**Kick-off: remote control toy snake**

Our retail customers want a low-priced novelty for children of five and up: an infrared remote control snake that runs across the floor with a rippling body and a flickering tongue. It comes with an egg-shaped hand controller. This is a cheap product, and cost decides wherever play value doesn't suffer. Plan for 200,000 sets a year.

**What it must do**
- Run forward, turn left and right, and stop. Reverse isn't needed. Speed 0.25 to 0.4 m/s on smooth, dry indoor floors.
- Look like a snake: a body that swells and tapers, with scales. Between neck and tail it must follow a bend of 60 mm radius.
- Move its tongue in and out by at least 4 mm.
- Obey its controller from 5 m. Three children must be able to play in one room.
- Run for 0.3 hours per charge at 3.7 V nominal and 0.6 W.
- Recharge within an hour from the plain 5 V USB lead that we already pack. The lead ends in a keyed two-pole plug of 1.25 mm pitch.

**Limits**
- Snake: 350 to 440 mm long, at most 45 mm wide and 40 mm high, at most 80 g.
- Controller: at most 65 × 47 × 47 mm, with replaceable cells.
- It must survive a child leaning on the head with 50 N, and a 50 N pinch anywhere on the body or controller.
- EN 71 and IEC 62115 apply. Small cells may be reached only with a tool, and the cover's fastener must not get lost.

**Who makes it**
We are a toy maker with our own moulding halls, toolroom, pad printing, ultrasonic welding, blow moulding and assembly lines. Regular suppliers cover pressings, wire parts, springs, turned parts, fasteners, textiles, small motors, batteries, packaging and assembled circuit boards. The lines are staffed for quick manual work, so soldering inside a half-built toy is unwelcome.

**Design reasoning**

**What the floor and the child ask for**

The head must tow the rest. At the 80 g limit, with about 23 g in the head, 57 g follows. Dragged on its belly at a friction of 0.3, that needs 0.057 × 9.81 × 0.3 = 0.17 N. In a turn one wheel may have to pull alone, which takes 1.85 mN·m at an 11 mm radius. The other case is a child leaning on the head, with 25 N on each wheel, or all 50 N on one if the hand is off centre.

Running at 0.6 W for 0.3 hours takes 0.18 Wh, or 49 mAh at 3.7 V.

**Tow the body, don't drive it**

Driven hinges would ripple on command, but every joint would need a linkage or wires across it. I leave the body passive. The board favours each drive wheel in turn, the head weaves, and the body follows.

One motor with a steering actuator would also work, but it needs a pivoting wheel in a narrow head. Two motors with mirrored gear trains steer by electronics alone and use the same gear parts.

Grip limits the tow. With 23 g on the tyres and a friction of 0.8, one wheel pulls about 0.09 N, less than the 0.17 N of a dragged belly. So three pairs of 5 mm support wheels carry the body, under rings 6 and 14 and the tail. On their 1 mm pins the drag falls to about 0.17 × 1 / 5 = 0.03 N.

**Two drives between two wheels**

The wheels are 22 mm across, with their inner faces 21 mm apart. Two motors end to end across the head would take 2 × (10 + 2.6) = 25.2 mm. The 6 × 10 mm coreless motors therefore lie fore and aft, side by side, and each turns the corner through a crown gear.

Three meshes of module 0.3 give 30/8 × 40/9 × 30/9 = 55.6. At 15,000 rpm the wheels turn at 270 rpm, or 0.31 m/s. Two meshes would save a gear. Even at the 0.4 m/s limit, though, they need about 6.6 to 1 each: some 59 teeth, or 8.9 mm of pitch radius. The axle is only 6.5 mm above the jaw's inner floor. The 30-tooth output gear has a tip radius of 4.7 mm and fits with its housing.

A motor torque of 0.05 mN·m gives 0.05 × 55.6 × 0.73 = 2.0 mN·m at the wheel, with a tenth lost in each mesh. That beats the 1.85 above only narrowly, but grip caps one wheel at 0.09 × 11 = 1.0 mN·m. At an 8 mN·m stall the output mesh carries 8 / 4.5 = 1.8 N. That is about 12 MPa in the 1.4 mm wide teeth, modest for nylon and acetal. This most loaded mesh pairs the two materials.

The gearbox is split on the head's middle plane. An acetal plate between the halves backs both crown gears, so they can't back away from their pinions.

**Leaning on the head**

The head's screws clamp four ears of the gearbox, so a push on the skull goes through the ears to the wheels. Each 1.5 mm steel shaft runs in a greased ABS bore 5.3 mm long. The wheel's centre is 1.2 mm beyond the bore: 25 × 1.2 = 30 N·mm, or 90 MPa in the shaft. The bearing post sees 25 × 5.3 = 133 N·mm at its root, or 28 MPa. ABS takes that, but a push over one wheel doubles both. The shaft's 180 MPa is still below the 205 MPa yield of annealed 304; the post's 56 MPa is too much for ABS. The posts must grow from 3.7 to 5 mm at the root, which gives 22 MPa. The ears are weaker: with the push centred between them, each sees 12.5 × 2.7 = 34 N·mm, or up to 44 MPa at a root 1.1 mm thick, which is about where ABS yields. The clamped joint relieves them somewhat, but only a test can show by how much. The ears must therefore grow to 2.2 mm: 44 × (1.1 / 2.2)² = 11 MPa, or about 25 MPa with the push over one wheel. That costs the head's screws 1.1 mm of their bite in the skull.

**A tongue borrowed from the left wheel**

A third motor would need its own driver and leads. Instead, an idler takes motion from the left train to a 26-tooth crank with a 2.25 mm throw. Its pin runs in a cross slot of the polypropylene tongue, giving 4.5 mm of stroke at 5.2 strokes a second. The blade is 0.7 mm thick, so it bends when pushed.

**Twenty-one hinges without a loose pin**

Head, neck and tail take their share of the length, and 19 rings fill the rest. Most hinges are 13.5 mm apart and swing 16° each way, which gives a radius of 13.5 / (2 × sin 8°) = 48.5 mm. A 20 mm pitch would save several rings. At 60 mm radius it needs 19° per hinge, and on the 26.6 mm wide middle the flanks then open by 4.5 mm, against 3.0 mm at the chosen pitch. That would show half as much bare joint again.

From the second on, each ring carries 2.3 mm pegs that turn in 2.5 mm holes of the ring ahead. The neck has pegs at both ends, so the first ring has only holes. The spine's peg is hooked in with the ring tilted, and the belly's peg snaps home over a ramp. An inner skirt fills the gap in a bend, and the ring edges are the stops. In the wide sockets, ribs land on the skirt when pinched, before the holes lift off the pegs. The last three sockets are too slim to stretch over a whole peg, so their belly pegs are 0.2, 0.4 and 0.6 mm shorter.

Identical rings would need far fewer cavities, but the body would be a chain of equal beads. I accept 19 graded rings.

**Power, signals and leads**

A 60 mAh lithium-polymer cell covers the 49 mAh. Two stalled motors draw 2 × 3.7 / 18 = 0.41 A, and the cell is rated for 0.6 A. It lies on the gearbox beside the main board, whose infrared receiver looks out through the crown.

A small board in the belly carries the power switch, the charging socket and a 120 mA charger, so the plain 5 V lead is enough. Leads join the main board through plugs of two, three and four poles, and none fits another's header. No wire crosses a hinge.

The egg holds three LR44 cells, one board, three keys and a three-position channel lever. The cover's screw has a 1.2 mm neck in a 1.4 mm hole, so its 1.7 mm thread keeps it there.

**Making 200,000 sets**

Shells, rings, gears and wheels are injection moulded. ABS serves for the shells, with walls mostly 1.0 to 1.4 mm and draft. Rings need slides and a core that leaves rearward; the first ring has a core at each end. The skull needs a slide on each side for the eye seats and folds. Neck and tail are moulded as halves and glued. TPE tyres stretch over a ridge on the rim. Short pins are headed from stainless wire, and the cell contacts are stamped from phosphor bronze. Motors, cells, switches, connectors and screws are bought.

**Assembly and repair**

Each wheel is pressed onto its shaft while its gearbox half is open. Pins, gears, tongue and plate go into the left half, and the right half closes on two dowels. Belly board, drive, main board and cell drop into the jaw, and the plugs go in from above. The neck is laid in and the skull screwed down from below. Rings and tail then clip on by number, and the support wheels are pinned on. Nothing is soldered in the head. Four screws open it to change the cell, but a worn gearbox is replaced whole.

**Check against the brief**

- Speed: 0.31 m/s by calculation with both wheels at full speed. In the weave, the slower wheel must keep 2 × 0.25 / 0.31 − 1 = 0.6 of its speed; the board has to be programmed for that, and the speed measured.
- Forward, left, right and stop: met by calculation, 0.03 N of drag against one wheel's 0.09 N of grip; the forward key pauses the snake. Sideways scrub in a turn: to be tested.
- Bend: met, 48.5 mm between neck and tail.
- Tongue: met, about 4.2 mm once 0.2 mm of play in the slot and 0.1 mm on the crank's post are taken up.
- Three players: there are three channels, but signals sent at the same moment may collide; to be tested. Range of 5 m: to be tested.
- Running time: met by calculation, 60 mAh / 160 mA = 0.37 hours at 0.6 W.
- Charging: the two-pole 1.25 mm socket fits the packed lead. Half an hour at 120 mA plus the taper; to be tested.
- Snake size: met, 392 to 396 mm long, about 39 mm wide, 34.3 mm high.
- Snake mass: estimated at 69 g; to be weighed.
- Controller size: met, 58.5 × 41 mm and under 42 mm deep, with replaceable cells.
- Tapering, scaled body: met. Ripple: to be tested.
- 50 N lean and 50 N pinch: missed by calculation at the gearbox's ears, the drive wheels' bearing posts and the support wheels. Once all three are changed, to be tested, the bearing posts first and then the ears. A pinch over a controller key ends in its tact switch: the supplier must confirm that load, or the key needs a stop.
- Tool-only cell cover with a captive screw: met. The rest of EN 71 and IEC 62115: to be tested.
- Cost: not costed; that must be done before the tools are ordered. The 19 ring tools are the largest outlay.

Trade-offs I accept:
- The tongue never vanishes. It stands 5 to 9 mm out, and rests whenever the left wheel does.
- The idler pin's head clears the second gear by 0.15 mm, or 0.05 mm with the end play taken up, so its pressing depth must be held.

**Weak ears, slim bearing posts and tilting support wheels**

The lean case covers only the head. With 25 N on one support wheel, its pin would load the mouth of its ABS hole to about 70 MPa and tilt. The lug, 0.9 mm off the floor, then grounds. A 50 N pinch over a pair does this to both wheels, so each pair needs one steel axle right through its lug. Its diameter, and how it keeps the wheels on, have to be worked out.

The model below still has the thin ears, the slim bearing posts and the separate pins. All three hold up the release.

design.py (build123d, millimetres) builds the pieces and their assembly, and ends with product, the parts list, where each made piece names the folder of its shop programs. Its other words: bodies: what moves as one, the first standing still; joins: how the copies of a body hold; joints: a tree, each at 0 in the pose drawn; stops: copies that meet at the end of a range; loops: pins that close a linkage; couples: gears, screws, belts and cables; followers: pushed along until they touch; rolls: how it runs on the floor; cables: drawn only; order: each copy with the way it comes from, and how far; show: about six seconds of the product at work; along: threaded on before the wire is fixed; beside: lies by the product; yearly: how many are made in a year; spec: the ratings, loads, sizes and flows of such a product; turn: leaves its place by turning; drives: what moves each axis. Part 1 of 3:

FILE: design.py
"""Infrared toy snake of 22 segments, with its egg-shaped hand controller.

Snake pieces are drawn with X aft, Y to the snake's right and the floor at Z = 0. Gears and wheels have their axis on Z, which points outboard.
Egg pieces are drawn with Y toward the emitter, Z toward the keys and the seam at Z = 0.
"""

import math
from functools import cache
from itertools import accumulate, pairwise

from build123d import *


# ---- body ----
WALL, DRAFT = 1.4, 0.7
SLOPE = math.tan(math.radians(DRAFT))
MID = 12.0  # height of the widest line
LEAN = 0.04  # draft of the flanks at that line
RINGS, PITCH, NECK_SPAN, FIRST_SPAN, HEAD_HINGE = 19, 13.5, 30.0, 5.5, 23.0
SPANS = [NECK_SPAN, FIRST_SPAN] + [PITCH] * (RINGS - 1)
STATIONS = [0, *accumulate(SPANS)]
SWING = 16.0  # of each hinge, either way: the body bends to a radius of 49
BENDS = [8, 13, 0, -2, -10, -12, -11, -11, -10, -11, -7, -5, 9, 14, 13, 12, 12, 11, 9, 11, 9]
# distance behind the head hinge, half width, belly, back
GIRTH = [(-5, 10.4, 3.5, 25), (30, 10.9, 3.4, 25), (49, 11.6, 3.2, 25.5), (76, 12.6, 3, 26.6), (103, 13.1, 3, 27.5), (143, 13.3, 3, 27.8),
         (184, 12.9, 3, 27.2), (211, 12.1, 3, 25.6), (238, 10.6, 3, 23.2), (265, 9.1, 3.2, 21), (285, 8.2, 3.5, 19.9)]
BACK_FULL, BELLY_FULL = 0.0, 0.6  # 0 is an ellipse, 1 nearly square
LAP, GAP, RAKE = 3.0, 0.3, 0.05  # socket edge behind its hinge, gap on the spine, slope at which the edge is cut back
SKIRT_LEAD, SKIRT_WALL, SKIRT_PLAY, SKIRT_SWAY, SKIRT_RAKE = 2.2, 1.25, 0.15, 1.45, 0.22
PEG_D, PEG_HOLE, PEG_SUNK = 2.3, 2.5, 0.05  # a whole peg passes through the wall and ends at the skin
PEG_RAMP, PEG_EDGE, HOOK_TILT = (1.7, 1.35), 0.15, 24  # length and fall of the ramp on a belly's peg, and the tilt at which the spine's peg is hooked in
SLIM_AFTER, PEG_STEP = 17, 0.2  # behind this hinge the sockets are too slim to stretch over a whole peg, so each belly's peg is a step shorter than the last
PINCH_PLAY, PINCH_RIB, WAIST_GAP = 0.17, 1.0, 0.45  # pinched, a wide socket's flanks land on the skirt before its holes lift off the pegs
SWING_RAKE = math.tan(math.radians(SWING))
SCALE_COLUMNS, SCALE_ROWS, SCALE_KEEL, SCALE_SUNK, SCALE_FILL, SCALE_FOOT = 17, 4, 0.25, 0.025, 0.95, 5.5  # each scale has four flat facets

# ---- tail: x, half width, belly, back, seam ----
TAIL = [(2.5, 8.4, 3.4, 20.1, MID), (14, 7.9, 4.3, 19.6, MID), (27, 6.9, 6.4, 19.4, 12.9), (35, 6.2, 8.9, 20.3, 14.6), (43, 5.4, 12.2, 22.3, 17.2),
        (48.5, 4.7, 15.2, 24.4, 19.8), (52, 4.1, 17.7, 25.9, 21.8), (54.5, 3.1, 20, 26.3, 23.1), (55.7, 1.7, 22, 25.5, 23.7), (56.1, 0.5, 23.4, 24.4, 23.9)]
BEAD_START, BEAD_PITCH, BEADS, BEAD_DEPTH = 27.0, 5.5, 5, 0.5

# ---- support wheels ----
ROLLER_RINGS, ROLLER_X, TAIL_ROLLER_X = (6, 14), 8.2, 14.5
ROLLER_D, ROLLER_W, ROLLER_Y, ROLLER_BORE = 5.0, 1.9, 3.1, 1.12

# ---- head: x, half width, underside, crown, seam, brow y, brow z, crease ----
HEAD = [(-29.3, 0.9, 20.8, 22.2, 21.3, 0.6, 22, 0), (-29, 3.2, 20, 25, 21.2, 1.6, 24.5, 5), (-28.2, 5.6, 19, 28.2, 20.9, 2.3, 27.7, 15),
        (-27, 7.7, 18, 31, 20.4, 2.9, 30.5, 26), (-25, 10.1, 16.6, 32.1, 19.4, 4.9, 31.1, 28), (-21, 13.3, 13.5, 32.9, 17.3, 8.4, 31, 28),
        (-17, 15.6, 10.6, 33.2, 15.3, 11.3, 30.7, 28), (-13, 17.2, 8, 33.2, 13.6, 13.3, 30, 25), (-7, 18.6, 4.6, 32.9, 12, 13.6, 28.8, 4),
        (0, 19.1, 3.3, 32.3, 11.4, 13.6, 28, 0), (7, 18.6, 3.3, 31, 11.4, 13.2, 27, 0), (13, 16.8, 3.4, 29, 11.7, 11.8, 25.2, 0),
        (17, 14.4, 3.5, 27, MID, 10, 23.3, 0), (20, 11.9, 3.5, 25.6, MID, 8.3, 21.8, 0), (23, 10.7, 3.5, 25.1, MID, 7.6, 21.4, 0), (27, 10.5, 3.5, 25.1, MID, 7.5, 21.4, 0)]
HEAD_WALL = 1.2
EYE_X, EYE_Z, EYE_D, EYE_H, EYE_RIM, EYE_SEAT = -13.0, 26.0, 4.8, 1.45, 0.6, 0.45
LID_FROM, LID_TO, LID_R = (-18.5, 9.9, 30.1), (-8.0, 13.4, 28.4), 1.9
PIT_X, PIT_Z, PIT_R, PIT_DEPTH = -20.5, 22.0, 1.8, 0.35
FOLDS = [((-18.2, 29), (-19.7, 26)), ((-20.1, 29.1), (-21.7, 26)), ((-22.1, 29), (-23.5, 26)), ((-20.8, 25), (-25, 25.4)), ((-22.4, 22.7), (-25.6, 23.6))]  # x and z of each end
FOLD_R, FOLD_DEPTH = 0.6, 0.2
CHEEK_FROM, CHEEK_TO, CHEEK_FOOT, CHIN_FROM = -9.5, 15.0, 12.2, -26.5  # the scaled parts of the flanks and the chin
MOUTH_W, MOUTH_H = 5.6, 1.5
RECEIVER_X, RECEIVER_D, RECEIVER_FLANGE, RECEIVER_TOP = -0.5, 5.0, 5.8, 34.3
HEAD_SCREWS = [(x, side * 9.9) for x in (-19.2, 13.2) for side in (-1, 1)]
LUG_Z, LUG_T = 17.0, 1.1
SEAM_RIBS = (-6.5, 3.5)

# ---- screws and pins ----
# The knurls on pins and shafts stand 0.05 proud and bite into their holes, but are drawn plain
SCREW_D, SCREW_PILOT, SCREW_CLEAR, SCREW_HEAD, SCREW_SHORT, SCREW_LONG = 1.7, 1.35, 1.9, 3.2, 8, 12
CAPTIVE_NECK, CAPTIVE_HOLE, CAPTIVE_L = 1.2, 1.4, 4.0  # the cover's screw is driven through its hole, and then hangs there by its neck
BOSS_D, WELL_D, WELL_WALL, LEAD_IN = 3.6, 3.5, 0.95, 0.3
PIN_D, PIN_TIGHT, PIN_SLIP, PIN_RUN, PIN_EDGE, PIN_HEAD = 1.0, 0.99, 1.02, 1.08, 0.1, (1.8, 0.35)
LONG_PIN, SHORT_PIN = 16, 5
ROLLER_PIN_Y = ROLLER_Y + ROLLER_W + 0.1 + PIN_HEAD[1]  # the outer face of the pin that a support wheel turns on
SHAFT_D, SHAFT_TIGHT, SHAFT_RUN, SHAFT_L, SHAFT_EDGE = 1.5, 1.48, 1.6, 10.5, 0.15

# ---- drive; a depth is measured from the head's middle plane ----
AXLE = Vector(-1.5, 11.0)
WHEEL_D, WHEEL_W, WHEEL_DEPTH, WHEEL_WALL, RIM_D, TREAD_RIBS, TYRE_STRETCH = 22.0, 4.0, 10.5, 1.2, 18.0, 28, 0.025
MODULE, PRESSURE, BACKLASH = 0.3, 20.0, 0.05
MOTOR_TEETH, CROWN_TEETH, PINION_TEETH, SECOND_TEETH, OUTPUT_TEETH, IDLER_TEETH, CRANK_TEETH = 8, 30, 9, 40, 30, 15, 26
MOTOR_SHIFT, SHIFT = 0.45, 0.4
RATIO = CROWN_TEETH / MOTOR_TEETH * SECOND_TEETH / PINION_TEETH * OUTPUT_TEETH / PINION_TEETH  # 55.6
SECOND_WAY, CROWN_WAY, TONGUE_WAY = 140.0, 18.0, 160.0  # from each gear to the next, up from aft
toward = lambda way, length: Vector(math.cos(math.radians(way)), math.sin(math.radians(way))) * length
SECOND = AXLE + toward(SECOND_WAY, MODULE * (OUTPUT_TEETH + PINION_TEETH) / 2)
CROWN = SECOND + toward(CROWN_WAY, MODULE * (SECOND_TEETH + PINION_TEETH) / 2)
IDLER = SECOND + toward(TONGUE_WAY, MODULE * ((PINION_TEETH + IDLER_TEETH) / 2 + SHIFT))
CRANK = IDLER + toward(TONGUE_WAY, MODULE * ((IDLER_TEETH + CRANK_TEETH) / 2 - SHIFT))
CROWN_FACE, CROWN_IN, CROWN_OUT = 1.35, 4.4, 5.2
PLATE_T, PLATE_SPAN, PAD_DEPTH, PAD_D, BACKUP_D = 0.8, (-12.3, 6.9), 0.5, 2.4, 1.2  # the middle plate, its thrust pads, and the pad behind each crown's mesh
CROWN_BACK, CROWN_END = PAD_DEPTH + 0.03, 3.75
HUB_IN, INNER_GEARS, OUTER_GEARS, HUB_OUT = PAD_DEPTH + 0.1, (2.4, 3.6), (4.0, 5.4), 5.9
IDLER_PIN = INNER_GEARS[1] + 0.15  # the depth of its head
IDLER_SEAT = IDLER_PIN + PIN_HEAD[1] + 0.1
SECOND_HUB, OUTPUT_HUB = 2.8, 4.0
DIMPLE_AT, DIMPLE_D, DIMPLE_DEPTH = 2.7, 1.4, 0.4  # in the output gear's inner face
CRANK_FACE, POST_D, POST_END, CORE_D = 2.0, 3.0, 3.0, 1.2  # the crank turns on a cored post of the left half
CRANK_RIM = (4.4, 5.6)  # its teeth overhang the second gear's, and stay clear of them through all its end play
MOTOR_D, MOTOR_L, MOTOR_SHAFT, MOTOR_SHAFT_L, MOTOR_RPM, MOTOR_OHMS, PINION_L = 6.0, 10.0, 0.8, 2.6, 15000, 18, 2.0
MOTOR_X = CROWN.X + 6.65
CASE_IN, CASE_OUT, CASE_WALL, CASE_EDGE, CASE_PLAY, BEARING_END = 6.0, 7.2, 1.0, 0.8, 0.3, 11.3
CORNER_R, SHUT_OFF = 0.6, 5.0  # radius of inside corners, and the lean of a window's rim, where a mould's halves shut on each other
BAY_WALL, DUCT_HALF, DUCT_L = 1.2, 4.0, 1.85  # the duct takes the motors' leads up, out of the neck's reach
MOTOR_END = MOTOR_X + MOTOR_L
CASE_END = MOTOR_END + DUCT_L + CASE_WALL
DECK = CROWN.Y + CROWN_OUT + CASE_PLAY + CASE_WALL
CASE_BOSS, CLEAR_BOSS = 1.65, 1.81  # radius round a dowel or a screw's pilot in the left half, and round its hole in the right half
CASE_SCREWS = [(Vector(-10.3, DECK - 1.85), CASE_OUT), (Vector(11.6, 12.0), 5.6)]  # each with the depth of its seat, clear of the wheel
DOWELS, DOWEL_D, DOWEL_L, DOWEL_BOSS = [Vector(-20.4, 22.3), Vector(11.2, 22.4)], 1.4, 3.5, 4.5  # they enter before the pins and the teeth do
# The second gear's pin locates the right half, and the rear dowel clocks it, in a slot that points at that pin. The front dowel and the crown gears' pin stand free in it
DOWEL_SLIP, FREE_FIT = 0.04, 0.25
THROW, CRANK_PIN_D, YOKE = 2.25, 1.8, (3.6, 3.6, 5.2)
meshed = lambda turn, teeth, driven, way: way + 180 + 180 / driven - (turn - way) * teeth / driven  # the driven gear's angle, up from aft
SECOND_TURN = meshed(0, PINION_TEETH, SECOND_TEETH, CROWN_WAY + 180)
OUTPUT_TURN = meshed(SECOND_TURN, PINION_TEETH, OUTPUT_TEETH, SECOND_WAY + 180)
IDLER_TURN = meshed(SECOND_TURN, PINION_TEETH, IDLER_TEETH, TONGUE_WAY)
CRANK_TURN = meshed(IDLER_TURN, IDLER_TEETH, CRANK_TEETH, TONGUE_WAY) % (360 / CRANK_TEETH) + 9 * 360 / CRANK_TEETH
TONGUE_RISE, TONGUE_L, TONGUE_W, TONGUE_T, FORK_L, FORK_W = 16.0, 22.1, 2.8, 0.7, 6.0, 4.6  # the thin blade bends aside when it is pushed
NOSE = CRANK + toward(180 - TONGUE_RISE, 0.95)  # the centre of the gearbox's round front end
GUIDE_END, GUIDE_PLAY = 8.5, 0.15
RAIL_T, RAIL_SET, RAIL_SPAN = 0.9, 1.5, (-5.2, 3.0)  # two rails of the right half back the yoke, from the front wall to just short of the second gear
TONGUE_LINE = Pos(CRANK.X, 0, CRANK.Y) * Rot(0, TONGUE_RISE, 0)
DUCT_RIM = Plane((0, -DUCT_HALF - CASE_WALL, CROWN.Y + MOTOR_D / 2 + BAY_WALL)).rotated((SHUT_OFF, 0, 0))  # of the left half's two windows; the right half mirrors them
GUIDE_RIM = Plane(TONGUE_LINE * Pos(-GUIDE_END, 0, 0) * Rot(0, 0, SHUT_OFF) * Rot(0, -90, 0))
TONGUE_OUT = THROW * math.cos(math.radians(CRANK_TURN + TONGUE_RISE))

# ---- electrics in the head ----
BOARD_FROM, BOARD_TO, BOARD_HALF, BOARD_CORNER, BOARD_Z, BOARD_T = -3.5, 11.6, 11.5, 3.0, 24.3, 0.8
BOARD_TOP = BOARD_Z + BOARD_T
BOARD_OUTLINE = [(x, side * y) for side in (-1, 1) for x, y in [(BOARD_FROM, BOARD_HALF), (BOARD_TO - BOARD_CORNER, BOARD_HALF), (BOARD_TO, BOARD_HALF - BOARD_CORNER)][::-side]]
RECEIVER_PITCH, WIRE_HOLE, WIRE_D = 2.0, 0.8, 0.5
RECEIVER_PADS = [(RECEIVER_X, k * RECEIVER_PITCH) for k in (-1, 0, 1)]
PLUG_PITCH, HEADER_L, HEADER_H, PLUG_L, PLUG_Z, HEADER_X = 1.2, 4.5, 1.55, 3.3, 0.25, 8.8  # Pico-EZmate 78171 and 78172, plugged from above
# poles, x, y and the way its leads leave; no two plugs have the same number of poles, so none fits another's header
HEADERS = {"motors": (4, HEADER_X, -1.8, 0), "cell": (2, -0.5, -6.7, -90), "harness": (3, HEADER_X, 5.25, 0)}
CELL_X, CELL_SIZE, CELL_R = -11.2, (12.4, 17.5, 5.3), 1.2  # a 501215 at its largest, with its protection board
TAPE_SIZE, TAPE_R = (10.0, 18.0, 0.5), 1.0  # it runs the whole length of the cell, and covers the head of the screw below
BELLY_SPAN, BELLY_HALF, BELLY_Z = (7.2, 19.0), 6.6, 8.15  # the board that carries the switch, the socket and the charger
BELLY_OUTLINE = [(x, side * BELLY_HALF) for side in (-1, 1) for x in BELLY_SPAN[::-side]]
SWITCH_X, SWITCH_SIZE, SWITCH_TRAVEL, KNOB, SWITCH_PIN = 10.6, (3.7, 8.6, 3.6), 2.0, 1.5, 2.5
SOCKET_X, SOCKET_SIZE, SOCKET_PITCH = 15.5, (3.2, 4.25, 4.2), 1.25  # PicoBlade 53047-0210; its mouth lies just inside the belly's skin, in a window that passes the whole plug
SWITCH_Z, SOCKET_Z = BELLY_Z - SWITCH_SIZE[2], BELLY_Z - SOCKET_SIZE[2]
SWITCH_PADS, SOCKET_PADS = [(SWITCH_X, k * SWITCH_PIN) for k in (1, 0, -1)], [(SOCKET_X, k * SOCKET_PITCH / 2) for k in (-1, 1)]
HARNESS_PADS, SOCKET_HOLE = [(14.4 + 1.65 * k, 5.3) for k in range(3)], 0.6

# ---- egg; Y = 0 at its widest ----
EGG_R, EGG_FOOT, EGG_TIP, EGG_TAPER, EGG_WALL = 20.5, 25.5, 30.5, 0.09, 1.25
SEAM_GROOVE = (0.6, 0.35)  # width and depth
EGG_SPOT, EGG_TURN, EGG_LEAN = (54.0, -50.0), -30.0, 20.0
FORWARD_Y, FORWARD_SIZE = 13.5, (5.9, 9.8)
ARROW_X, ARROW_Y, ARROW_TAIL, ARROW_NECK, ARROW_TIP, ARROW_SHAFT, ARROW_HEAD = 7.5, 1.7, 4.4, 1.8, 6.2, 5.6, 7.2
KEY_SPOTS = {"forward": Pos(0, FORWARD_Y), "right": Pos(ARROW_X, ARROW_Y), "left": Pos(-ARROW_X, ARROW_Y) * Rot(0, 0, 180)}
KEY_PROUD, KEY_PLAY, KEY_SEAT, KEY_TRAVEL = 0.7, 0.15, 9.0, 0.25
KEY_FLOAT, KEY_STEM, KEY_GUIDE = 0.4, (1.0, 3.2), 1.2  # free lift of a key off its switch, the arms of its stem, and the wall of its guide
LAMP_Y, LAMP_D, LAMP_TOP, EMITTER_D, EMITTER_TIP, EMITTER_FOOT, LED_PITCH = 22.1, 3.0, 14.3, 4.0, 33.0, 24.8, 2.54
LEVER_Y, LEVER_NUB, LEVER_STEP, SHUTTER_X, CHANNEL_SET = -10.0, (2.6, 2.0), 1.5, -2.1, 4.8
EGG_BOARD_Z, EGG_BOARD_T, TACT_SIZE, TACT_H = -3.0, 1.0, (4.5, 4.5, 3.0), 3.8
EGG_BOARD_TOP = EGG_BOARD_Z + EGG_BOARD_T
EGG_BOARD_HOLE, LED_HOLE, CONTACT_HOLE = 2.2, 0.9, 1.2
EGG_SCREWS, EGG_RIBS = [(-9.8, 15.0), (10.8, -13.3)], (-20.5, 5, 21.5)
LR44_D, LR44_H, LR44_Z = 11.6, 5.4, -11.5  # IEC LR44
BAY_SIZE, BAY_FLOOR = (11.9, 20.4), LR44_Z + LR44_D / 2 + 0.05
STOP_X, STOP_Y, STOP_END = 3.6, 3 * LR44_H / 2 + 0.1, LR44_Z - 3  # ribs beside each contact stop the cells before a leaf is overbent
COVER_HALF, COVER_FROM, COVER_TO, COVER_SCREW_Y, COVER_SEAT, TAB_W = 7.3, -14.5, 11.3, 14.4, -13.9, 4.4
CONTACT_T, CONTACT_W, CONTACT_TAIL, CONTACT_Y, CONTACT_R = 0.2, 4.5, 1.0, 9.5, 0.6
CONTACT_LEGS, CONTACT_BENDS = (2.0, 3.0, 7.4, 2.0), (10.0, -45.0)  # tail, root, leaf and tip between the bends
CONTACT_PRELOAD, CONTACT_WINDOW = 6, (CONTACT_W + 0.5, 2.6)  # free, a leaf stands 0.8 further in, so it still presses on the shortest cells


# ======== outlines and lofts ========

def blend(rows, s, keys=None):
    """The row at s, on curves that pass through the given rows without overshooting them."""
    keys = keys or [row[0] for row in rows]
    k = max(i for i in range(len(rows) - 1) if i == 0 or keys[i] <= s)
    step = keys[k + 1] - keys[k]
    t, out = (s - keys[k]) / step, []
    for column in zip(*rows):
        rates = [(b - a) / (q - p) for (a, b), (p, q) in zip(pairwise(column), pairwise(keys))]
        slopes = [rates[0], *(2 * p * q / (p + q) if p * q > 0 else 0 for p, q in pairwise(rates)), rates[-1]]
        out.append((1 - t) ** 2 * ((1 + 2 * t) * column[k] + t * step * slopes[k]) + t * t * ((3 - 2 * t) * column[k + 1] + (t - 1) * step * slopes[k + 1]))
    return out


def even(rows, count):
    """Rows at even steps along the surface, so that a loft through them doesn't bulge."""
    keys = [0, *accumulate(math.hypot(b[0] - a[0], max(abs(v - u) for u, v in zip(a[1:4], b[1:4]))) for a, b in pairwise(rows))]
    return [blend(rows, keys[-1] * k / (count - 1), keys) for k in range(count)]


def arch(x, half, mid, to, full):
    """Half a section: from one flank at height mid, over the height to, to the other flank."""
    rise, knee = to - mid, 0.63 + 0.27 * full
    side = [(half, mid), (half - min(LEAN * abs(rise), 0.2 * half), mid + rise * knee), (half * (0.63 + 0.4 * full), mid + rise * (1.6 - knee / 2))]
    return Edge.make_bezier(*[(x, y, z) for y, z in side], *[(x, -y, z) for y, z in reversed(side)])


def section(x, half, belly, back, mid=MID, side=0):
    """The body's outline across X. side 1 or -1 gives only the half above or below mid."""
    upper, lower = arch(x, half, mid, back, BACK_FULL), arch(x, half, mid, belly, BELLY_FULL)
    chord = Edge.make_line((x, -half, mid), (x, half, mid))
    return Wire({0: [upper, lower], 1: [upper, chord], -1: [lower, chord]}[side])


def skull_section(x, half, underside, crown, seam, brow_y, brow_z, crease):
    """Two flanks and the crown, which meet at the brow; the crease is the ridge over the eyes."""
    foot, brow, top = Vector(x, half, seam), Vector(x, brow_y, brow_z), Vector(x, 0, crown)
    flank_slope, crown_slope = math.atan2(brow_z - seam, half - brow_y), math.atan2(crown - brow_z, brow_y)
    mean = (flank_slope + crown_slope) / 2
    steep, flat = min(mean + math.radians(crease), math.radians(80)), max(mean - math.radians(crease), 1.2 * crown_slope)
    reach, span = (brow - foot).length / 3, (top - brow).length * 0.4
    flank = [foot, foot + Vector(0, -LEAN, 1) * reach, brow + Vector(0, math.cos(steep), -math.sin(steep)) * reach, brow]
    near = brow + Vector(0, -math.cos(flat), math.sin(flat)) * span
    roof = [brow, near, Vector(x, brow_y * 0.22, (16 * crown - brow_z - 5 * near.Z) / 10)]
    left = lambda points: [Vector(p.X, -p.Y, p.Z) for p in reversed(points)]
    return Wire([Edge.make_bezier(*flank), Edge.make_bezier(*roof, *left(roof)), Edge.make_bezier(*left(flank)), Edge.make_line(left(flank)[-1], foot)])


def tube(start, end, side=0, mid=MID):
    """A straight loft between two rows of x, half width, belly and back."""
    return Solid.make_loft([section(*start, mid, side), section(*end, mid, side)], ruled=True)


def beyond_vee(x, rake, way, side=0):
    """All that lies aft (way 1) or ahead (way -1) of a V across the body, whose arms run aft by rake. On a half shell's side it has draft."""
    outline = [(x + 20 * rake, -20), (x, 0), (x + 20 * rake, 20), (x + way * 80, 20), (x + way * 80, -20)]
    up = Vector(-way * side * SLOPE, 0, 1)
    return Solid.extrude(Face(Wire.make_polygon([Vector(u, v, MID) - up * 25 for u, v in outline])), up * 50)


def scales(face, columns, rows, keep, span=lambda y: (0, 1), drawn=0):
    """A lofted face and its keeled scales, which lie in staggered rows over the share of its length that span gives at each y.
    Where a mould half draws them upward (drawn 1) or downward (-1), they fade toward its parting line"""
    lengthwise = abs(face.position_at(1, 0.5).X - face.position_at(0, 0.5).X) > abs(face.position_at(0.5, 1).X - face.position_at(0.5, 0).X)
    uv = lambda along, across: (along, across) if lengthwise else (across, along)
    girdle = [face.position_at(*uv(0.5, k / 12)) for k in range(13)]
    run = [0, *accumulate((b - a).length for a, b in pairwise(girdle))]

    @cache
    def column(j):
        across, y = blend([(k / 12, p.Y) for k, p in enumerate(girdle)], run[-1] * j / (2 * columns), run)
        return across, *span(y)

    def spot(i, j):
        across, start, end = column(j)
        return uv(start + (end - start) * i / round(2 * rows), across)

    out = []
    for i in range(1, round(2 * rows)):
        for j in range(1 + i % 2, 2 * columns, 2):
            normal = face.normal_at(*spot(i, j))
            corners = [face.position_at(*spot(i + di * SCALE_FILL, j + dj * SCALE_FILL)) - normal * SCALE_SUNK for di, dj in ((-1, 0), (0, -1), (1, 0), (0, 1))]
            hollow = (face.position_at(*spot(i, j)) - (corners[0] + corners[2]) / 2).dot(normal) < 0
            if hollow or not all(keep(p) for p in corners):
                continue
            middle, size = (corners[1] + corners[3]) / 2, min((corners[1] - corners[3]).length, (corners[0] - corners[2]).length) / 2
            keel = middle + (max(corners[::2], key=lambda p: p.X) - middle) * 0.2
            for share in (1, 0.65):
                facets = [(a, b, keel + normal * SCALE_KEEL * size * share) for a, b in pairwise(corners + corners[:1])]
                ways = [(b - a).cross(c - a).normalized() for a, b, c in facets]
                if not drawn or all(drawn * w.Z * w.dot(normal) > SLOPE for w in ways):
                    out.append(Shell([Face(Wire.make_polygon(f)) for f in facets]))
                    break
    return face, out


def textured(part, *coats):
    """A piece with its scales on. A coat is a skin and its scales: they are trimmed to each other, and what lies outside is sewn to the piece's other faces."""
    faces = part.faces()
    for skin, coat in coats:
        bare = [f for f in faces.filter_by(skin.geom_type) if skin.is_inside(f.position_at(0.5, 0.5), SCALE_SUNK)]
        trimmed = Compound(bare).fuse(*coat).faces()
        facets = [f for f in trimmed.filter_by(GeomType.PLANE) if len(f.edges().filter_by(GeomType.LINE)) == 2]  # two ridges and a curved foot
        faces = faces - bare + facets + [f for f in trimmed if f.inner_wires()]
    return Solid(Shell(faces))


def lofted(solid, side=1):
    """The lofted faces of a solid, highest first, or lowest first (side -1)."""
    return solid.faces().filter_by(GeomType.PLANE, reverse=True).sort_by(lambda f: -side * f.position_at(0.5, 0.5).Z)


def post(x, y, start, end, d, draft=DRAFT):
    """An upright cone of diameter d at start, which widens toward end by its draft."""
    return Solid.make_cone(d / 2, d / 2 + abs(end - start) * math.tan(math.radians(draft)), abs(end - start), Plane((x, y, start), z_dir=(0, 0, end - start)))


def block(x, y, start, end, size, draft=DRAFT):
    """An upright block of that size at start, which widens toward end by its draft."""
    grow = 2 * abs(end - start) * math.tan(math.radians(draft))
    corners = lambda z, more: [Vector(x + u * (size[0] + more) / 2, y + v * (size[1] + more) / 2, z) for u, v in ((-1, -1), (1, -1), (1, 1), (-1, 1))]
    near, far = corners(start, 0), corners(end, grow)
    sides = [(near[k - 1], near[k], far[k], far[k - 1]) for k in range(4)]
    return Solid(Shell([Face(Wire.make_polygon(f)) for f in (near, far, *sides)]))


def seam_ribs(spots, within):
    """Ribs in a lower shell that stand just inside the upper one and locate it. A spot is x, the y of the inner wall, and the seam's height."""
    with BuildPart() as ribs:
        for x, wall, seam in spots:
            for side in (-1, 1):
                add([block(x, side * (wall - 0.75), seam + 1, 0, (1, 1)), block(x, side * (wall + 0.2), seam - 0.15, 0, (0.9, 1.6))])
        add(within, mode=Mode.INTERSECT)
    return ribs.part


# ======== hinges ========

def girth(hinge, x=0.0, inset=0.0):
    """Half width, belly and back at x behind a hinge, drawn in by inset."""
    _, half, belly, back = blend(GIRTH, STATIONS[hinge] + x)
    return half - inset, belly + inset, back - inset


def edge_rake(way):
    """The rake of a socket's edge. The first ring's front socket (way -1) is square."""
    return RAKE if way > 0 else 0.0


def shoulder_rake(hinge, way=1):
    """The rake at which a plug's shoulder meets the socket's edge at full swing."""
    half, turn = girth(hinge, way * LAP)[0], math.radians(SWING)
    edge = LAP - half * edge_rake(way)
    return (edge * math.cos(turn) + half * math.sin(turn) - LAP - GAP) / (half * math.cos(turn) - edge * math.sin(turn))


def socket(hinge, x=0.0, way=1):
    """The bore that takes the next segment's skirt, at x behind the hinge; it widens aft for its core."""
    return girth(hinge, way * LAP, WALL + (way * LAP - x) * SLOPE * (way > 0))


def skirt(hinge, inset=0.0, way=1):
    """The outline of the skirt that turns inside that bore."""
    half, belly, back = socket(hinge, 0, way)
    return half - SKIRT_PLAY - SKIRT_SWAY - inset, belly + SKIRT_PLAY + inset, back - SKIRT_PLAY - inset


def peg(hinge, side, way):
    """A hinge peg on top of the skirt (side 1), which is hooked in first, or under it (side -1), which then snaps in over its ramp. The head is screwed shut on two plain ones."""
    root = skirt(hinge, SKIRT_WALL / 2, way)[2 if side > 0 else 1]
    short = PEG_STEP * max(0, hinge - SLIM_AFTER) * (side < 0)
    tip = girth(hinge, 0, PEG_SUNK + short)[2 if side > 0 else 1]
    with BuildPart() as stud:
        with BuildSketch(Plane((0, 0, root), z_dir=(0, 0, side))):
            Circle(PEG_D / 2)
        extrude(amount=abs(tip - root))
        if hinge and side < 0:
            split(bisect_by=Plane((way * (PEG_RAMP[0] - PEG_D / 2), 0, tip), z_dir=(-way * (PEG_RAMP[1] - short), 0, -PEG_RAMP[0])), keep=Keep.BOTTOM)
        else:
            chamfer(stud.edges().filter_by(GeomType.CIRCLE).sort_by(Axis.Z)[-1 if side > 0 else 0], PEG_EDGE)
    return stud.part


def pinch_ribs(number):
    """The rib in each flank of a ring's socket. It just clears the skirt's corner, and falls away behind the hinge, where the skirt swings out."""
    face, knee = math.hypot(skirt(number + 1)[0], SKIRT_LEAD) + PINCH_PLAY, PITCH - 0.6
    rows = [(0, face - knee * SLOPE), (knee, face), (knee + 4, face + 6 * SWING_RAKE)]
    outline = lambda side, x, y: Wire.make_polygon([(x, side * (y + v), MID + w * (PINCH_RIB / 2 + (knee - x) * SLOPE)) for v, w in ((0, -1), (3, -1), (3, 1), (0, 1))])
    return [Solid.make_loft([outline(side, *row) for row in rows], ruled=True) for side in (-1, 1)]


def plug(hinge, side=0, way=1):
    """The skirt and its pegs, about the hinge. Inside the short first ring the skirt's flanks are cut back, and inside the head so far that they never swing ahead of its tip."""
    with BuildPart() as spigot:
        add(tube((-way * SKIRT_LEAD, *skirt(hinge, 0, way)), (way * (LAP + 4), *skirt(hinge, 0, way)), side, MID + side * 0.1))
        if hinge < 3:
            add(beyond_vee(-way * (SKIRT_LEAD - 0.1), way * (SKIRT_RAKE if hinge else SWING_RAKE), -way), mode=Mode.SUBTRACT)
        add([peg(hinge, s, way) for s in (1, -1) if s != -side])
    return spigot.part


def roller_lug(x, belly):
    """The lug under the belly, with a blind hole on each side that a support wheel's pin is pressed home in."""
    with BuildPart() as lug:
        add(block(x, 0, ROLLER_D / 2 - 1.6, belly + 0.7, (3.2, 2 * ROLLER_Y - 0.5)))
        for side in (-1, 1):
            with BuildSketch(Plane((x, side * (ROLLER_PIN_Y - SHORT_PIN), ROLLER_D / 2), z_dir=(0, side, 0))):
                Circle(PIN_TIGHT / 2)
            extrude(amount=SHORT_PIN, mode=Mode.SUBTRACT)
    return lug.part


def roller_slots(x):
    return [block(x, side * (ROLLER_Y + ROLLER_W / 2 + 0.1), 2 * ROLLER_D, 0, (ROLLER_D + 0.2, ROLLER_W + 0.3)) for side in (-1, 1)]


# ======== neck, rings and tail ========

def ring_ends(number):
    """Where a ring's outer skin starts on the spine, that edge's rake, and where the skin ends."""
    return (-LAP, 0.0, FIRST_SPAN + LAP) if number == 1 else (LAP + GAP, shoulder_rake(number), PITCH + LAP)


def first_core(hinge, way):
    """The room in the front (way -1) or the rear of the first ring. It narrows to the skirt at the hinge, so that the ring's flanks are thick and take a pinch."""
    half, belly, back = socket(hinge, 0, way)
    waist, at = skirt(hinge, 0, way)[0] + WAIST_GAP, FIRST_SPAN * (way > 0)
    rows = [(-FIRST_SPAN / 2, waist), (0, waist), (LAP + 0.4, half), (LAP + 6, half)]
    return Solid.make_loft([section(at + way * x, y + x * SLOPE, belly - x * SLOPE, back + x * SLOPE) for x, y in rows], ruled=True)


@cache
def ring_cores(number):
    """The room inside a ring, which one core leaves aft. The first ring has a core at each end."""
    end = SPANS[number] + LAP + 6
    if number == 1:
        return [first_core(2, 1), first_core(1, -1)]
    with BuildPart() as core:
        add(tube((LAP, *socket(number + 1, LAP - PITCH)), (end, *socket(number + 1, end - PITCH))))
        add(beyond_vee(LAP + GAP + WALL, shoulder_rake(number), -1), mode=Mode.SUBTRACT)
        add(pinch_ribs(number), mode=Mode.SUBTRACT)
        add(tube((-SKIRT_LEAD - 6, *skirt(number, SKIRT_WALL + 16 * SLOPE)), (LAP + 5, *skirt(number, SKIRT_WALL - 0.05))))
    return [core.part]


def make_ring(number):
    """A ring with its pegs, hinge holes and scales."""
    start, rake, end = ring_ends(number)
    first, last = start - 0.3, end + 0.3
    skin = tube((first, *girth(number, first)), (last, *girth(number, last)))
    holes = [0, FIRST_SPAN] if number == 1 else [PITCH]
    span = lambda y: ((0.4 + abs(y) * rake) / (last - first), 1 - (0.4 + abs(y) * RAKE) / (last - first))
    keep = lambda p: p.Z > SCALE_FOOT and all(math.hypot(p.X - x, p.Y) > PEG_HOLE / 2 + 0.35 for x in holes)
    with BuildPart() as ring:
        add(skin)
        add([beyond_vee(start, rake, -1), beyond_vee(end, -RAKE, 1)], mode=Mode.SUBTRACT)
        if number > 1:
            add(plug(number))
        with Locations(*[(x, 0, MID) for x in holes]):
            Cylinder(PEG_HOLE / 2, 40, mode=Mode.SUBTRACT)
        if number in ROLLER_RINGS:
            add(roller_lug(ROLLER_X, girth(number, ROLLER_X)[1]))
            add(roller_slots(ROLLER_X), mode=Mode.SUBTRACT)
        add(ring_cores(number), mode=Mode.SUBTRACT)
        upper, lower = lofted(skin)
        add(textured(ring.part, scales(upper, SCALE_COLUMNS, SCALE_ROWS, keep, span), scales(lower, SCALE_COLUMNS - 1, SCALE_ROWS, keep, span)), clean=False, mode=Mode.REPLACE)
    return ring.part


def skirt_room(hinge, side, share, past, way=1):
    """The room inside a half skirt; share is how much of the wall is left round it."""
    return tube((-way * (SKIRT_LEAD + 4), *skirt(hinge, SKIRT_WALL * share, way)), (way * (LAP + 5.5), *skirt(hinge, SKIRT_WALL * share, way)), side, MID - side * past)


def neck_body(side, inset=0.0, past=0.0):
    """Half the neck between its shoulders, drawn in by inset and reaching past the seam."""
    with BuildPart() as body:
        add(tube((LAP, *girth(0, LAP, inset)), (NECK_SPAN - LAP, *girth(1, -LAP, inset)), side, MID - side * past))
        add([beyond_vee(LAP + GAP + inset, shoulder_rake(0), -1, side), beyond_vee(NECK_SPAN - LAP - GAP - inset, -shoulder_rake(1, -1), 1, side)], mode=Mode.SUBTRACT)
    return body.part


def neck_room(side, share=1.0, past=0.5):
    with BuildPart() as room:
        add(neck_body(side, WALL * share, past))
        add([skirt_room(0, side, share, past + 0.1), Pos(NECK_SPAN, 0, 0) * skirt_room(1, side, share, past + 0.1, -1)])
    return room.part


def make_neck(side):
    skin = tube((LAP, *girth(0, LAP)), (NECK_SPAN - LAP, *girth(1, -LAP)), side)
    span = lambda y: ((0.6 + abs(y) * shoulder_rake(0)) / (NECK_SPAN - 2 * LAP), 1 - (0.6 + abs(y) * shoulder_rake(1, -1)) / (NECK_SPAN - 2 * LAP))
    with BuildPart() as neck:
        add(neck_body(side))
        add([plug(0, side), Pos(NECK_SPAN, 0, 0) * plug(1, side, -1)])
        add(neck_room(side), mode=Mode.SUBTRACT)
        if side < 0:
            add(seam_ribs([(x, girth(0, x, WALL)[0], MID) for x in (10, NECK_SPAN - 10)], neck_body(-1, WALL / 2, 1.5)))
        add(textured(neck.part, scales(lofted(skin, side)[0], SCALE_COLUMNS - 2, 7, lambda p: p.Z > SCALE_FOOT - 1, span, side)), clean=False, mode=Mode.REPLACE)
    return neck.part


@cache
def tail_body(side, inset=0.0, past=0.0):
    """Half the tail behind its shoulder, with the beads of the rattle. With an inset it is smooth, and reaches past the seam."""
    rows = []
    for x, half, belly, back, seam in even(TAIL, 24 if inset else 56):
        phase = (x - BEAD_START) / BEAD_PITCH
        if inset:
            wall = inset * (1 + 0.25 * min(1, max(0, phase / 2 + 1)))
            less = lambda size: min(wall, size * inset / 2.6)
            x -= inset * max(0, x - 44) / 9
            rim = (min if side > 0 else max)(seam, blend(TAIL, x)[4]) - side * past
            rows.append((x, half - less(half), belly + less(seam - belly), back - less(back - seam), rim))
        else:
            dip = BEAD_DEPTH * math.cos(math.pi * phase) ** 4 * (-0.5 < phase < BEADS - 0.5)
            rows.append((x, half - dip, belly + dip, back - dip, seam))
    return Solid.make_loft([section(*row, side) for row in rows])


def tail_room(side, share=1.0, past=0.5):
    with BuildPart() as room:
        add(tail_body(side, WALL * share, past))
        add(beyond_vee(LAP + GAP + WALL * share, shoulder_rake(RINGS + 1), -1, side), mode=Mode.SUBTRACT)
        add(skirt_room(RINGS + 1, side, share, past + 0.15))
    return room.part


def make_tail(side):
    rake = shoulder_rake(RINGS + 1)
    by_wheels = lambda p: side < 0 and abs(p.X - TAIL_ROLLER_X) < ROLLER_D / 2 + 0.7 and abs(p.Y) < ROLLER_PIN_Y + 0.4
    keep = lambda p: LAP + 0.6 + abs(p.Y) * rake < p.X < BEAD_START - 1 and not by_wheels(p)
    with BuildPart() as tail:
        add(tail_body(side))
        add(beyond_vee(LAP + GAP, rake, -1, side), mode=Mode.SUBTRACT)
        add(plug(RINGS + 1, side))
        add(tail_room(side), mode=Mode.SUBTRACT)
        if side < 0:
            spots = [blend(TAIL, x) for x in (10.3, 19)]
            add(seam_ribs([(x, half - WALL - 0.3, seam) for x, half, _, _, seam in spots], tail_body(-1, WALL / 2, 1.5)))
            add(roller_lug(TAIL_ROLLER_X, blend(TAIL, TAIL_ROLLER_X)[2]))
            add(roller_slots(TAIL_ROLLER_X), mode=Mode.SUBTRACT)
        add(textured(tail.part, scales(lofted(tail_body(side), side)[0], SCALE_COLUMNS - 5, 21, keep, drawn=side)), clean=False, mode=Mode.REPLACE)
    return tail.part


def make_support_wheel():
    with BuildPart() as wheel:
        with BuildSketch():
            Circle(ROLLER_D / 2)
        extrude(amount=ROLLER_W)
        fillet(wheel.edges().filter_by(GeomType.CIRCLE), 0.5)
        Hole(ROLLER_BORE / 2)
    return wheel.part


# ======== head ========

@cache
def head_body(side, inset=0.0, past=0.0):
    """The skull (side 1) or the jaw (side -1) as a solid, drawn in by inset and reaching past the seam."""
    rows = []
    for x, half, underside, crown, seam, brow_y, brow_z, crease in even(HEAD, 30):
        less = lambda size: inset * min(1, size / 3)
        x += inset * (min(1, max(0, -x / 24)) - 0.6 * max(0, 1 - abs(x - 17) / 6) + 0.2 * (x > HEAD_HINGE + LAP))
        rim = (min if side > 0 else max)(seam, blend(HEAD, x)[4]) - side * past
        rows.append((x, half - less(half / 2), underside + less(seam - underside), crown - less((crown - seam) / 2), rim,
                     brow_y - 0.85 * less(brow_y / 2), brow_z - 0.85 * less((crown - seam) / 2), crease))
    return Solid.make_loft([skull_section(*row) if side > 0 else section(*row[:5], -1) for row in rows])


@cache
def on_face(x, z):
    """The plane that touches the skull's right flank at that spot."""
    point, normal = max(head_body(1).find_intersection_points(Axis((x, 0, z), (0, 1, 0))), key=lambda hit: hit[0].Y)
    return Plane(point, z_dir=normal)


def spindle(start, end, r):
    """A lid or a fold: it swells to r between its two ends."""
    line = Vector(end) - Vector(start)
    plane = Plane(start, x_dir=line, z_dir=line.cross(Vector(0, 0, 1)))
    with BuildPart() as swelling:
        with BuildSketch(plane):
            with BuildLine():
                ThreePointArc((0, -0.2), (line.length / 2, -r), (line.length, -0.2))
                Polyline((line.length, -0.2), (line.length, 0), (0, 0), (0, -0.2))
            make_face()
        revolve(axis=Axis(plane.origin, plane.x_dir))
        mirror(about=Plane.XZ)
    return swelling.part


def head_shell(side):
    """The bare skull or jaw, with the socket and the hole of the head hinge."""
    with BuildPart() as shell:
        add(head_body(side))
        if side > 0:
            add(spindle(LID_FROM, LID_TO, LID_R))
        add(head_body(side, HEAD_WALL, 0.5), mode=Mode.SUBTRACT)
        add(beyond_vee(HEAD_HINGE + LAP, -RAKE, 1), mode=Mode.SUBTRACT)
        with Locations((HEAD_HINGE, 0, MID)):
            Cylinder(PEG_HOLE / 2, 40, mode=Mode.SUBTRACT)
    return shell.part


def mouth(grow=0.0):
    """The notch in the upper lip that the tongue comes through."""
    with BuildPart() as notch:
        with BuildSketch(Plane(TONGUE_LINE * Plane.YZ.location).offset(-10)):
            with Locations((0, MOUTH_H - 3)):
                RectangleRounded(MOUTH_W + 2 * grow, 5 + 2 * grow, 1.4 + grow)
        extrude(amount=-6)
    return notch.part


def make_skull():
    _, cell_x, cell_y, _ = HEADERS["cell"]
    with BuildPart() as fittings:
        for x, y in HEAD_SCREWS:
            add([post(x, y, LUG_Z + LUG_T, 36, BOSS_D - 0.1), block(x, y + math.copysign(4, y), LUG_Z + LUG_T + 0.5, 36, (0.9, 6))])
        add(post(RECEIVER_X, 0, BOARD_TOP + 1.1, 36, RECEIVER_D + 2.1))
        add([block(x, y, BOARD_TOP + HEADER_H + 0.05, 36, size) for x, y, size in ((HEADER_X, 0, (1, 14)), (cell_x, cell_y, (3.4, 1)))])  # they keep the plugs in and the board down
        add(head_body(1, HEAD_WALL * 0.7, 1), mode=Mode.INTERSECT)
    with BuildPart() as hollows:
        with BuildSketch(on_face(EYE_X, EYE_Z).offset(-EYE_SEAT)):
            Circle(EYE_D / 2 - 0.35)
        with BuildSketch(on_face(EYE_X, EYE_Z).offset(1.2 - EYE_SEAT)):
            Circle(EYE_D / 2 + 0.45)
        loft()
        with Locations(on_face(PIT_X, PIT_Z).offset(PIT_R - PIT_DEPTH)):
            Sphere(PIT_R, rotation=(0, -90, 0))
        mirror(about=Plane.XZ)
    clear = lambda p: (math.hypot(p.X - RECEIVER_X, p.Y) > RECEIVER_D / 2 + 0.6 and math.hypot(p.X - HEAD_HINGE, p.Y) > PEG_HOLE / 2 + 0.5
                       and -25.5 < p.X < HEAD_HINGE + LAP - 0.6 and not (LID_FROM[0] < p.X < LID_TO[0] and abs(p.Y) > LID_FROM[1] + (p.X - LID_FROM[0]) / 3 - 1.5))
    cheek = lambda p: CHEEK_FROM < p.X < CHEEK_TO and p.Z > CHEEK_FOOT and p.X - p.Z > LID_TO[0] - EYE_Z + 1
    crown, *flanks, _ = lofted(head_body(1))
    with BuildPart() as skull:
        add(head_shell(1))
        add(fittings.part)
        add(hollows.part, mode=Mode.SUBTRACT)
        add([spindle(*[on_face(*end).offset(FOLD_R - FOLD_DEPTH).origin for end in fold], FOLD_R) for fold in FOLDS], mode=Mode.SUBTRACT)
        add([post(x, y, LUG_Z + (8.5 if x < 0 else 7.7), LUG_Z, SCREW_PILOT - 0.13, 0.5) for x, y in HEAD_SCREWS] + [post(RECEIVER_X, 0, 36, BOARD_TOP, RECEIVER_D + 0.1)], mode=Mode.SUBTRACT)
        add(mouth(), mode=Mode.SUBTRACT)
        add(textured(skull.part, scales(crown, 10, 20, clear, drawn=1), *[scales(flank, 6, 20, cheek) for flank in flanks]), clean=False, mode=Mode.REPLACE)
    return skull.part


def make_jaw():
    fender_y, seated = WHEEL_DEPTH + WHEEL_W, ((SWITCH_X, SWITCH_Z, SWITCH_SIZE), (SOCKET_X, SOCKET_Z, SOCKET_SIZE))
    clear = lambda p: (SCALE_FOOT - 1 < p.Z and CHIN_FROM < p.X < HEAD_HINGE + LAP - 0.8 and all(math.hypot(p.X - x, p.Y - y) > WELL_D / 2 + 0.7 for x, y in HEAD_SCREWS)
                       and (abs(p.X - AXLE.X) > WHEEL_D / 2 + 1.2 or abs(p.Y) < WHEEL_DEPTH - 1))
    with BuildPart() as fenders:
        with BuildSketch(Plane.YZ.offset(AXLE.X)):
            Polygon((fender_y - 1, 4.2), (fender_y + 1.7, 4.2), (fender_y + 3.6, 11), (fender_y - 1, 11), align=None)
            fillet(vertices().group_by(Axis.Y)[0].sort_by(Axis.X)[-1], 1.0)
        revolve(axis=Axis((AXLE.X, 0, 17), (0, 1, 0)))
        split(bisect_by=Plane.XY.offset(10.5), keep=Keep.BOTTOM)
        flare = fenders.faces().filter_by(GeomType.CONE).sort_by(SortBy.AREA)[-1]
        add(textured(fenders.part, scales(flare, 3, 11, lambda p: p.Z < 8.5 and not head_body(-1).is_inside(p), drawn=-1)), clean=False, mode=Mode.REPLACE)
        mirror(about=Plane.XZ)
        add(head_body(-1, HEAD_WALL / 2, 1.5), mode=Mode.SUBTRACT)
    with BuildPart() as fittings:
        add([post(x, y, LUG_Z, 0, WELL_D + 2 * WELL_WALL - 0.1) for x, y in HEAD_SCREWS])
        add([block(x, 0, BELLY_Z, 0, (size[0] + 2, size[1] + 2)) for x, _, size in seated])
        add(head_body(-1, HEAD_WALL / 2, 0.5) + head_body(1, HEAD_WALL + 0.2, 1.5), mode=Mode.INTERSECT)
    spots = [blend(HEAD, x) for x in SEAM_RIBS]
    with BuildPart() as jaw:
        add(head_shell(-1))
        add(fenders.part)
        add(fittings.part)
        add(seam_ribs([(row[0], row[1] - HEAD_WALL - 0.15, row[4]) for row in spots], head_body(-1, HEAD_WALL * 0.4, 1.5)))
        add([block(AXLE.X, side * (WHEEL_DEPTH + WHEEL_W / 2), 20, 0, (WHEEL_D + 0.8, WHEEL_W + 0.6)) for side in (-1, 1)], mode=Mode.SUBTRACT)
        with Locations((NOSE.X, 0, NOSE.Y)):  # a shallow relief under the gearbox
            Cylinder(DECK - NOSE.Y + 0.18, 2 * CASE_OUT - 0.3, rotation=(90, 0, 0), mode=Mode.SUBTRACT)
        add([post(x, y, LUG_Z - 1, 0, WELL_D) for x, y in HEAD_SCREWS], mode=Mode.SUBTRACT)
        with Locations(*[(x, y, LUG_Z) for x, y in HEAD_SCREWS]):
            Cylinder(SCREW_CLEAR / 2, 4, mode=Mode.SUBTRACT)
        for x, foot, size in seated:
            pocket = (size[0] + 0.08, size[1] + 0.08)
            add([block(x, 0, foot, BELLY_Z + 1, pocket), block(x, 0, BELLY_Z - 2 * LEAD_IN, BELLY_Z + 1, pocket, 30)], mode=Mode.SUBTRACT)
        add(block(SWITCH_X, 0, SWITCH_Z + 1, 0, (KNOB + 0.4, KNOB + SWITCH_TRAVEL + 0.4)), mode=Mode.SUBTRACT)
        add(block(SOCKET_X, 0, SOCKET_Z + 0.5, 0, (SOCKET_SIZE[0] + 0.05, SOCKET_SIZE[1] + 0.05), 20), mode=Mode.SUBTRACT)
        add(textured(jaw.part, scales(lofted(head_body(-1), -1)[0], 18, 20, clear, drawn=-1)), clean=False, mode=Mode.REPLACE)
    return jaw.part


def make_eye():
    with BuildPart() as eye:
        with BuildSketch(Plane.XZ):
            with BuildLine():
                Polyline((0, EYE_H), (0, 0), (EYE_D / 2 - 0.38, 0), (EYE_D / 2, EYE_RIM))
                TangentArc((0, EYE_H), (EYE_D / 2, EYE_RIM), tangent=(1, 0))
            make_face()
        revolve(axis=Axis.Z)
    return eye.part


def make_tongue():
    slot, root, tine = CRANK_PIN_D + 0.2, FORK_L - TONGUE_L, 0.75
    with BuildPart() as tongue:
        with BuildSketch():
            with BuildLine():
                Polyline((0, 0), (0, TONGUE_W / 2), (root + 3, TONGUE_W / 2), (root, TONGUE_W / 2 - 0.2), (-TONGUE_L + 0.2, FORK_W / 2), (-TONGUE_L, FORK_W / 2 - tine), (root - 0.6, 0.15), (root - 0.6, 0), close=True)
            make_face()
            fillet(vertices().sort_by(Axis.X)[:2], 0.3)
            mirror(about=Plane.XZ)
        extrude(amount=TONGUE_T / 2, both=True)
        Box(*YOKE)  # pulled, the yoke meets the gearbox's wall, and pushed, the middle plate
        with Locations((0, -1.3, 0)):
            Box(slot, 4, 10, mode=Mode.SUBTRACT)
    return tongue.part

# ======== drive ========

def gear(teeth, shift=0.0):
    """The outline of an involute spur gear with a tooth on +X."""
    pitch, step = MODULE * teeth / 2, 2 * math.pi / teeth
    base, root, tip = pitch * math.cos(math.radians(PRESSURE)), pitch - (1.25 - shift) * MODULE, pitch + min(1 + shift, 1.2) * MODULE
    involute = lambda r: math.tan(a := math.acos(min(1, base / r))) - a
    half = lambda r: (MODULE * (math.pi / 2 + 2 * shift * math.tan(math.radians(PRESSURE))) - BACKLASH / 2) / (2 * pitch) + involute(pitch) - involute(r)
    at = lambda r, a: (r * math.cos(a), r * math.sin(a), 0)
    flank, edges = [(r, half(r)) for r in (root, (root + tip) / 2, tip)], []
    for a in (k * step for k in range(teeth)):
        edges += [Edge.make_three_point_arc(*[at(r, a - h) for r, h in flank]), Edge.make_line(at(tip, a - half(tip)), at(tip, a + half(tip))),
                  Edge.make_three_point_arc(*[at(r, a + h) for r, h in reversed(flank)]), Edge.make_line(at(root, a + half(root)), at(root, a + step - half(root)))]
    return Face(Wire(edges))


def turned(*profile):
    """A body of revolution about Z, from points of radius and height."""
    with BuildPart() as part:
        with BuildSketch(Plane.XZ):
            Polygon(*profile, align=None)
        revolve(axis=Axis.Z)
    return part.part


def lead_in(d, at, way, size=LEAD_IN):
    """The chamfer of a bore of diameter d, at a mouth that opens along Z (way 1) or against it."""
    return Solid.make_cone(d / 2 - 0.1, d / 2 + size + 0.1, size + 0.2, Plane((0, 0, at - way * (size + 0.1)), z_dir=(0, 0, way)))


def tooth_lead(teeth, shift, at, way):
    """The chamfer on the ends of teeth that slide into mesh, at a face that looks along Z (way 1) or against it."""
    tip = MODULE * (teeth / 2 + min(1 + shift, 1.2))
    return turned((tip - LEAD_IN - 0.1, at + way * 0.1), (tip + 0.1, at + way * 0.1), (tip + 0.1, at - way * (LEAD_IN + 0.1)))


def stepped(bore, *tiers):
    """A gear of tiers, each an outline or a diameter with its two depths, bored through."""
    with BuildPart() as part:
        for outline, start, end in tiers:
            with BuildSketch(Plane.XY.offset(start)):
                add(outline) if isinstance(outline, Face) else Circle(outline / 2)
            extrude(amount=end - start)
        if bore:
            Cylinder(bore / 2, 30, mode=Mode.SUBTRACT)
    return part.part


def crown_tooth(r):
    """The section of a crown tooth at radius r: the rack that the motor's pinion rolls on there."""
    pinion, angle = MODULE * MOTOR_TEETH / 2, math.radians(PRESSURE)
    rolling = r * MOTOR_TEETH / CROWN_TEETH
    working = math.acos(pinion * math.cos(angle) / rolling)
    tooth = rolling * ((math.pi + 4 * MOTOR_SHIFT * math.tan(angle)) / MOTOR_TEETH + 2 * (math.tan(angle) - angle - math.tan(working) + working))
    half = lambda z: (2 * math.pi * r / CROWN_TEETH - tooth - BACKLASH) / 2 - (z - MOTOR_D / 2 + rolling) * math.tan(working)
    tip = MOTOR_D / 2 - pinion + (1 - MOTOR_SHIFT) * MODULE
    return Wire.make_polygon([(r, side * half(z), z) for side, z in ((-1, CROWN_FACE), (1, CROWN_FACE), (1, tip), (-1, tip))])


def make_motor_pinion():
    with BuildPart() as pinion:
        add(stepped(MOTOR_SHAFT - 0.01, (gear(MOTOR_TEETH, MOTOR_SHIFT), 0, PINION_L)))
        add(lead_in(MOTOR_SHAFT, 0, -1, 0.2), mode=Mode.SUBTRACT)
    return pinion.part


def make_crown_gear():
    """Its flat back runs on the pads of the middle plate."""
    with BuildPart() as crown:
        add(stepped(PIN_RUN, (2 * CROWN_OUT + 0.1, CROWN_BACK, CROWN_FACE), (gear(PINION_TEETH, SHIFT), CROWN_FACE, CROWN_END)))
        with PolarLocations(0, CROWN_TEETH):
            add(Solid.make_loft([crown_tooth(CROWN_IN), crown_tooth(CROWN_OUT)], ruled=True))
        add([lead_in(PIN_RUN, CROWN_BACK, -1), lead_in(PIN_RUN, CROWN_END, 1, 0.2)], mode=Mode.SUBTRACT)
    return crown.part


def make_second_gear():
    with BuildPart() as second:
        add(stepped(PIN_RUN, (SECOND_HUB, HUB_IN, INNER_GEARS[0]), (gear(SECOND_TEETH, -SHIFT), *INNER_GEARS), (gear(PINION_TEETH, SHIFT), INNER_GEARS[1], HUB_OUT)))
        add([lead_in(PIN_RUN, HUB_IN, -1), lead_in(PIN_RUN, HUB_OUT, 1, 0.2), tooth_lead(PINION_TEETH, SHIFT, HUB_OUT, 1)], mode=Mode.SUBTRACT)
    return second.part


def make_output_gear():
    """The gate's vestige stays sunk in the dimple, clear of the second gear."""
    with BuildPart() as output:
        add(stepped(SHAFT_TIGHT, (gear(OUTPUT_TEETH, -SHIFT), *OUTER_GEARS), (OUTPUT_HUB, OUTER_GEARS[1], HUB_OUT)))
        add([lead_in(SHAFT_TIGHT, HUB_OUT, 1), tooth_lead(OUTPUT_TEETH, -SHIFT, OUTER_GEARS[0], -1)], mode=Mode.SUBTRACT)
        with BuildSketch(Plane.XY.offset(OUTER_GEARS[0])):
            with Locations((DIMPLE_AT, 0)):
                Circle(DIMPLE_D / 2)
        extrude(amount=DIMPLE_DEPTH, taper=30, mode=Mode.SUBTRACT)
    return output.part


def make_idler_gear():
    with BuildPart() as idler:
        add(stepped(PIN_RUN, (gear(IDLER_TEETH), IDLER_SEAT, HUB_OUT)))
        add(lead_in(PIN_RUN, IDLER_SEAT, -1, 0.2), mode=Mode.SUBTRACT)
    return idler.part


def make_crank_gear():
    """A cup that turns on its post; the yoke, backed by its rails, keeps it on."""
    with BuildPart() as crank:
        add(stepped(0, (2 * THROW + CRANK_PIN_D + 0.1, CRANK_FACE, CRANK_RIM[0]), (gear(CRANK_TEETH, -SHIFT), *CRANK_RIM), (POST_D + 1.9, CRANK_RIM[1], HUB_OUT)))
        with BuildSketch(Plane.XY.offset(CRANK_FACE)):
            with Locations((THROW, 0)):
                Circle(CRANK_PIN_D / 2)
        extrude(amount=-2.4)
        chamfer(crank.edges().sort_by(Axis.Z)[0], LEAD_IN)
        with BuildSketch(Plane.XY.offset(POST_END - 0.15)):
            Circle(POST_D / 2 + 0.05)
        extrude(amount=HUB_OUT, mode=Mode.SUBTRACT)
        add(lead_in(POST_D + 0.1, HUB_OUT, 1), mode=Mode.SUBTRACT)
    return crank.part


def rod(d, length, edge):
    with BuildPart() as part:
        with BuildSketch():
            Circle(d / 2)
        extrude(amount=length)
        chamfer(part.edges().filter_by(GeomType.CIRCLE), edge)
    return part.part


def make_wheel_shaft():
    """Knurled under the output gear and under the wheel."""
    return rod(SHAFT_D, SHAFT_L, SHAFT_EDGE)


def make_stub_pin():
    """Its head keeps a gear or a support wheel on, and its knurled tip is pressed into a blind hole."""
    with BuildPart() as pin:
        add(rod(PIN_D, SHORT_PIN, PIN_EDGE))
        add(rod(*PIN_HEAD, PIN_EDGE))
    return pin.part


def make_wheel():
    rim, hub, web, seat = RIM_D / 2, BOSS_D / 2, WHEEL_W - WHEEL_WALL, BEARING_END + 0.15 - WHEEL_DEPTH
    with BuildPart() as wheel:
        with BuildSketch(Plane.XZ):
            Polygon((SHAFT_TIGHT / 2, seat + 0.25), (SHAFT_TIGHT / 2 + 0.25, seat), (hub, seat), (hub + 0.05, web), (rim - WHEEL_WALL - 0.05, web), (rim - WHEEL_WALL, 0), (rim, 0),
                    (rim, 1.2), (rim + 0.35, 1.6), (rim + 0.35, WHEEL_W - 1.6), (rim, WHEEL_W - 1.2), (rim, WHEEL_W), (SHAFT_TIGHT / 2, WHEEL_W), align=None)
        revolve(axis=Axis.Z)
    return wheel.part


def make_tyre():
    bore = RIM_D / 2 * (1 - TYRE_STRETCH)
    with BuildPart() as tyre:
        with BuildSketch(Plane.XZ):
            Polygon((bore, 0), (WHEEL_D / 2 - 0.4, 0), (WHEEL_D / 2, 0.5), (WHEEL_D / 2, WHEEL_W - 0.5), (WHEEL_D / 2 - 0.4, WHEEL_W), (bore, WHEEL_W),
                    (bore, WHEEL_W - 1.2), (bore + 0.35, WHEEL_W - 1.6), (bore + 0.35, 1.6), (bore, 1.2), align=None)
        revolve(axis=Axis.Z)
        with PolarLocations(WHEEL_D / 2, TREAD_RIBS, start_angle=180 / TREAD_RIBS):
            Cylinder(0.45, 3 * WHEEL_W, mode=Mode.SUBTRACT)
    return tyre.part
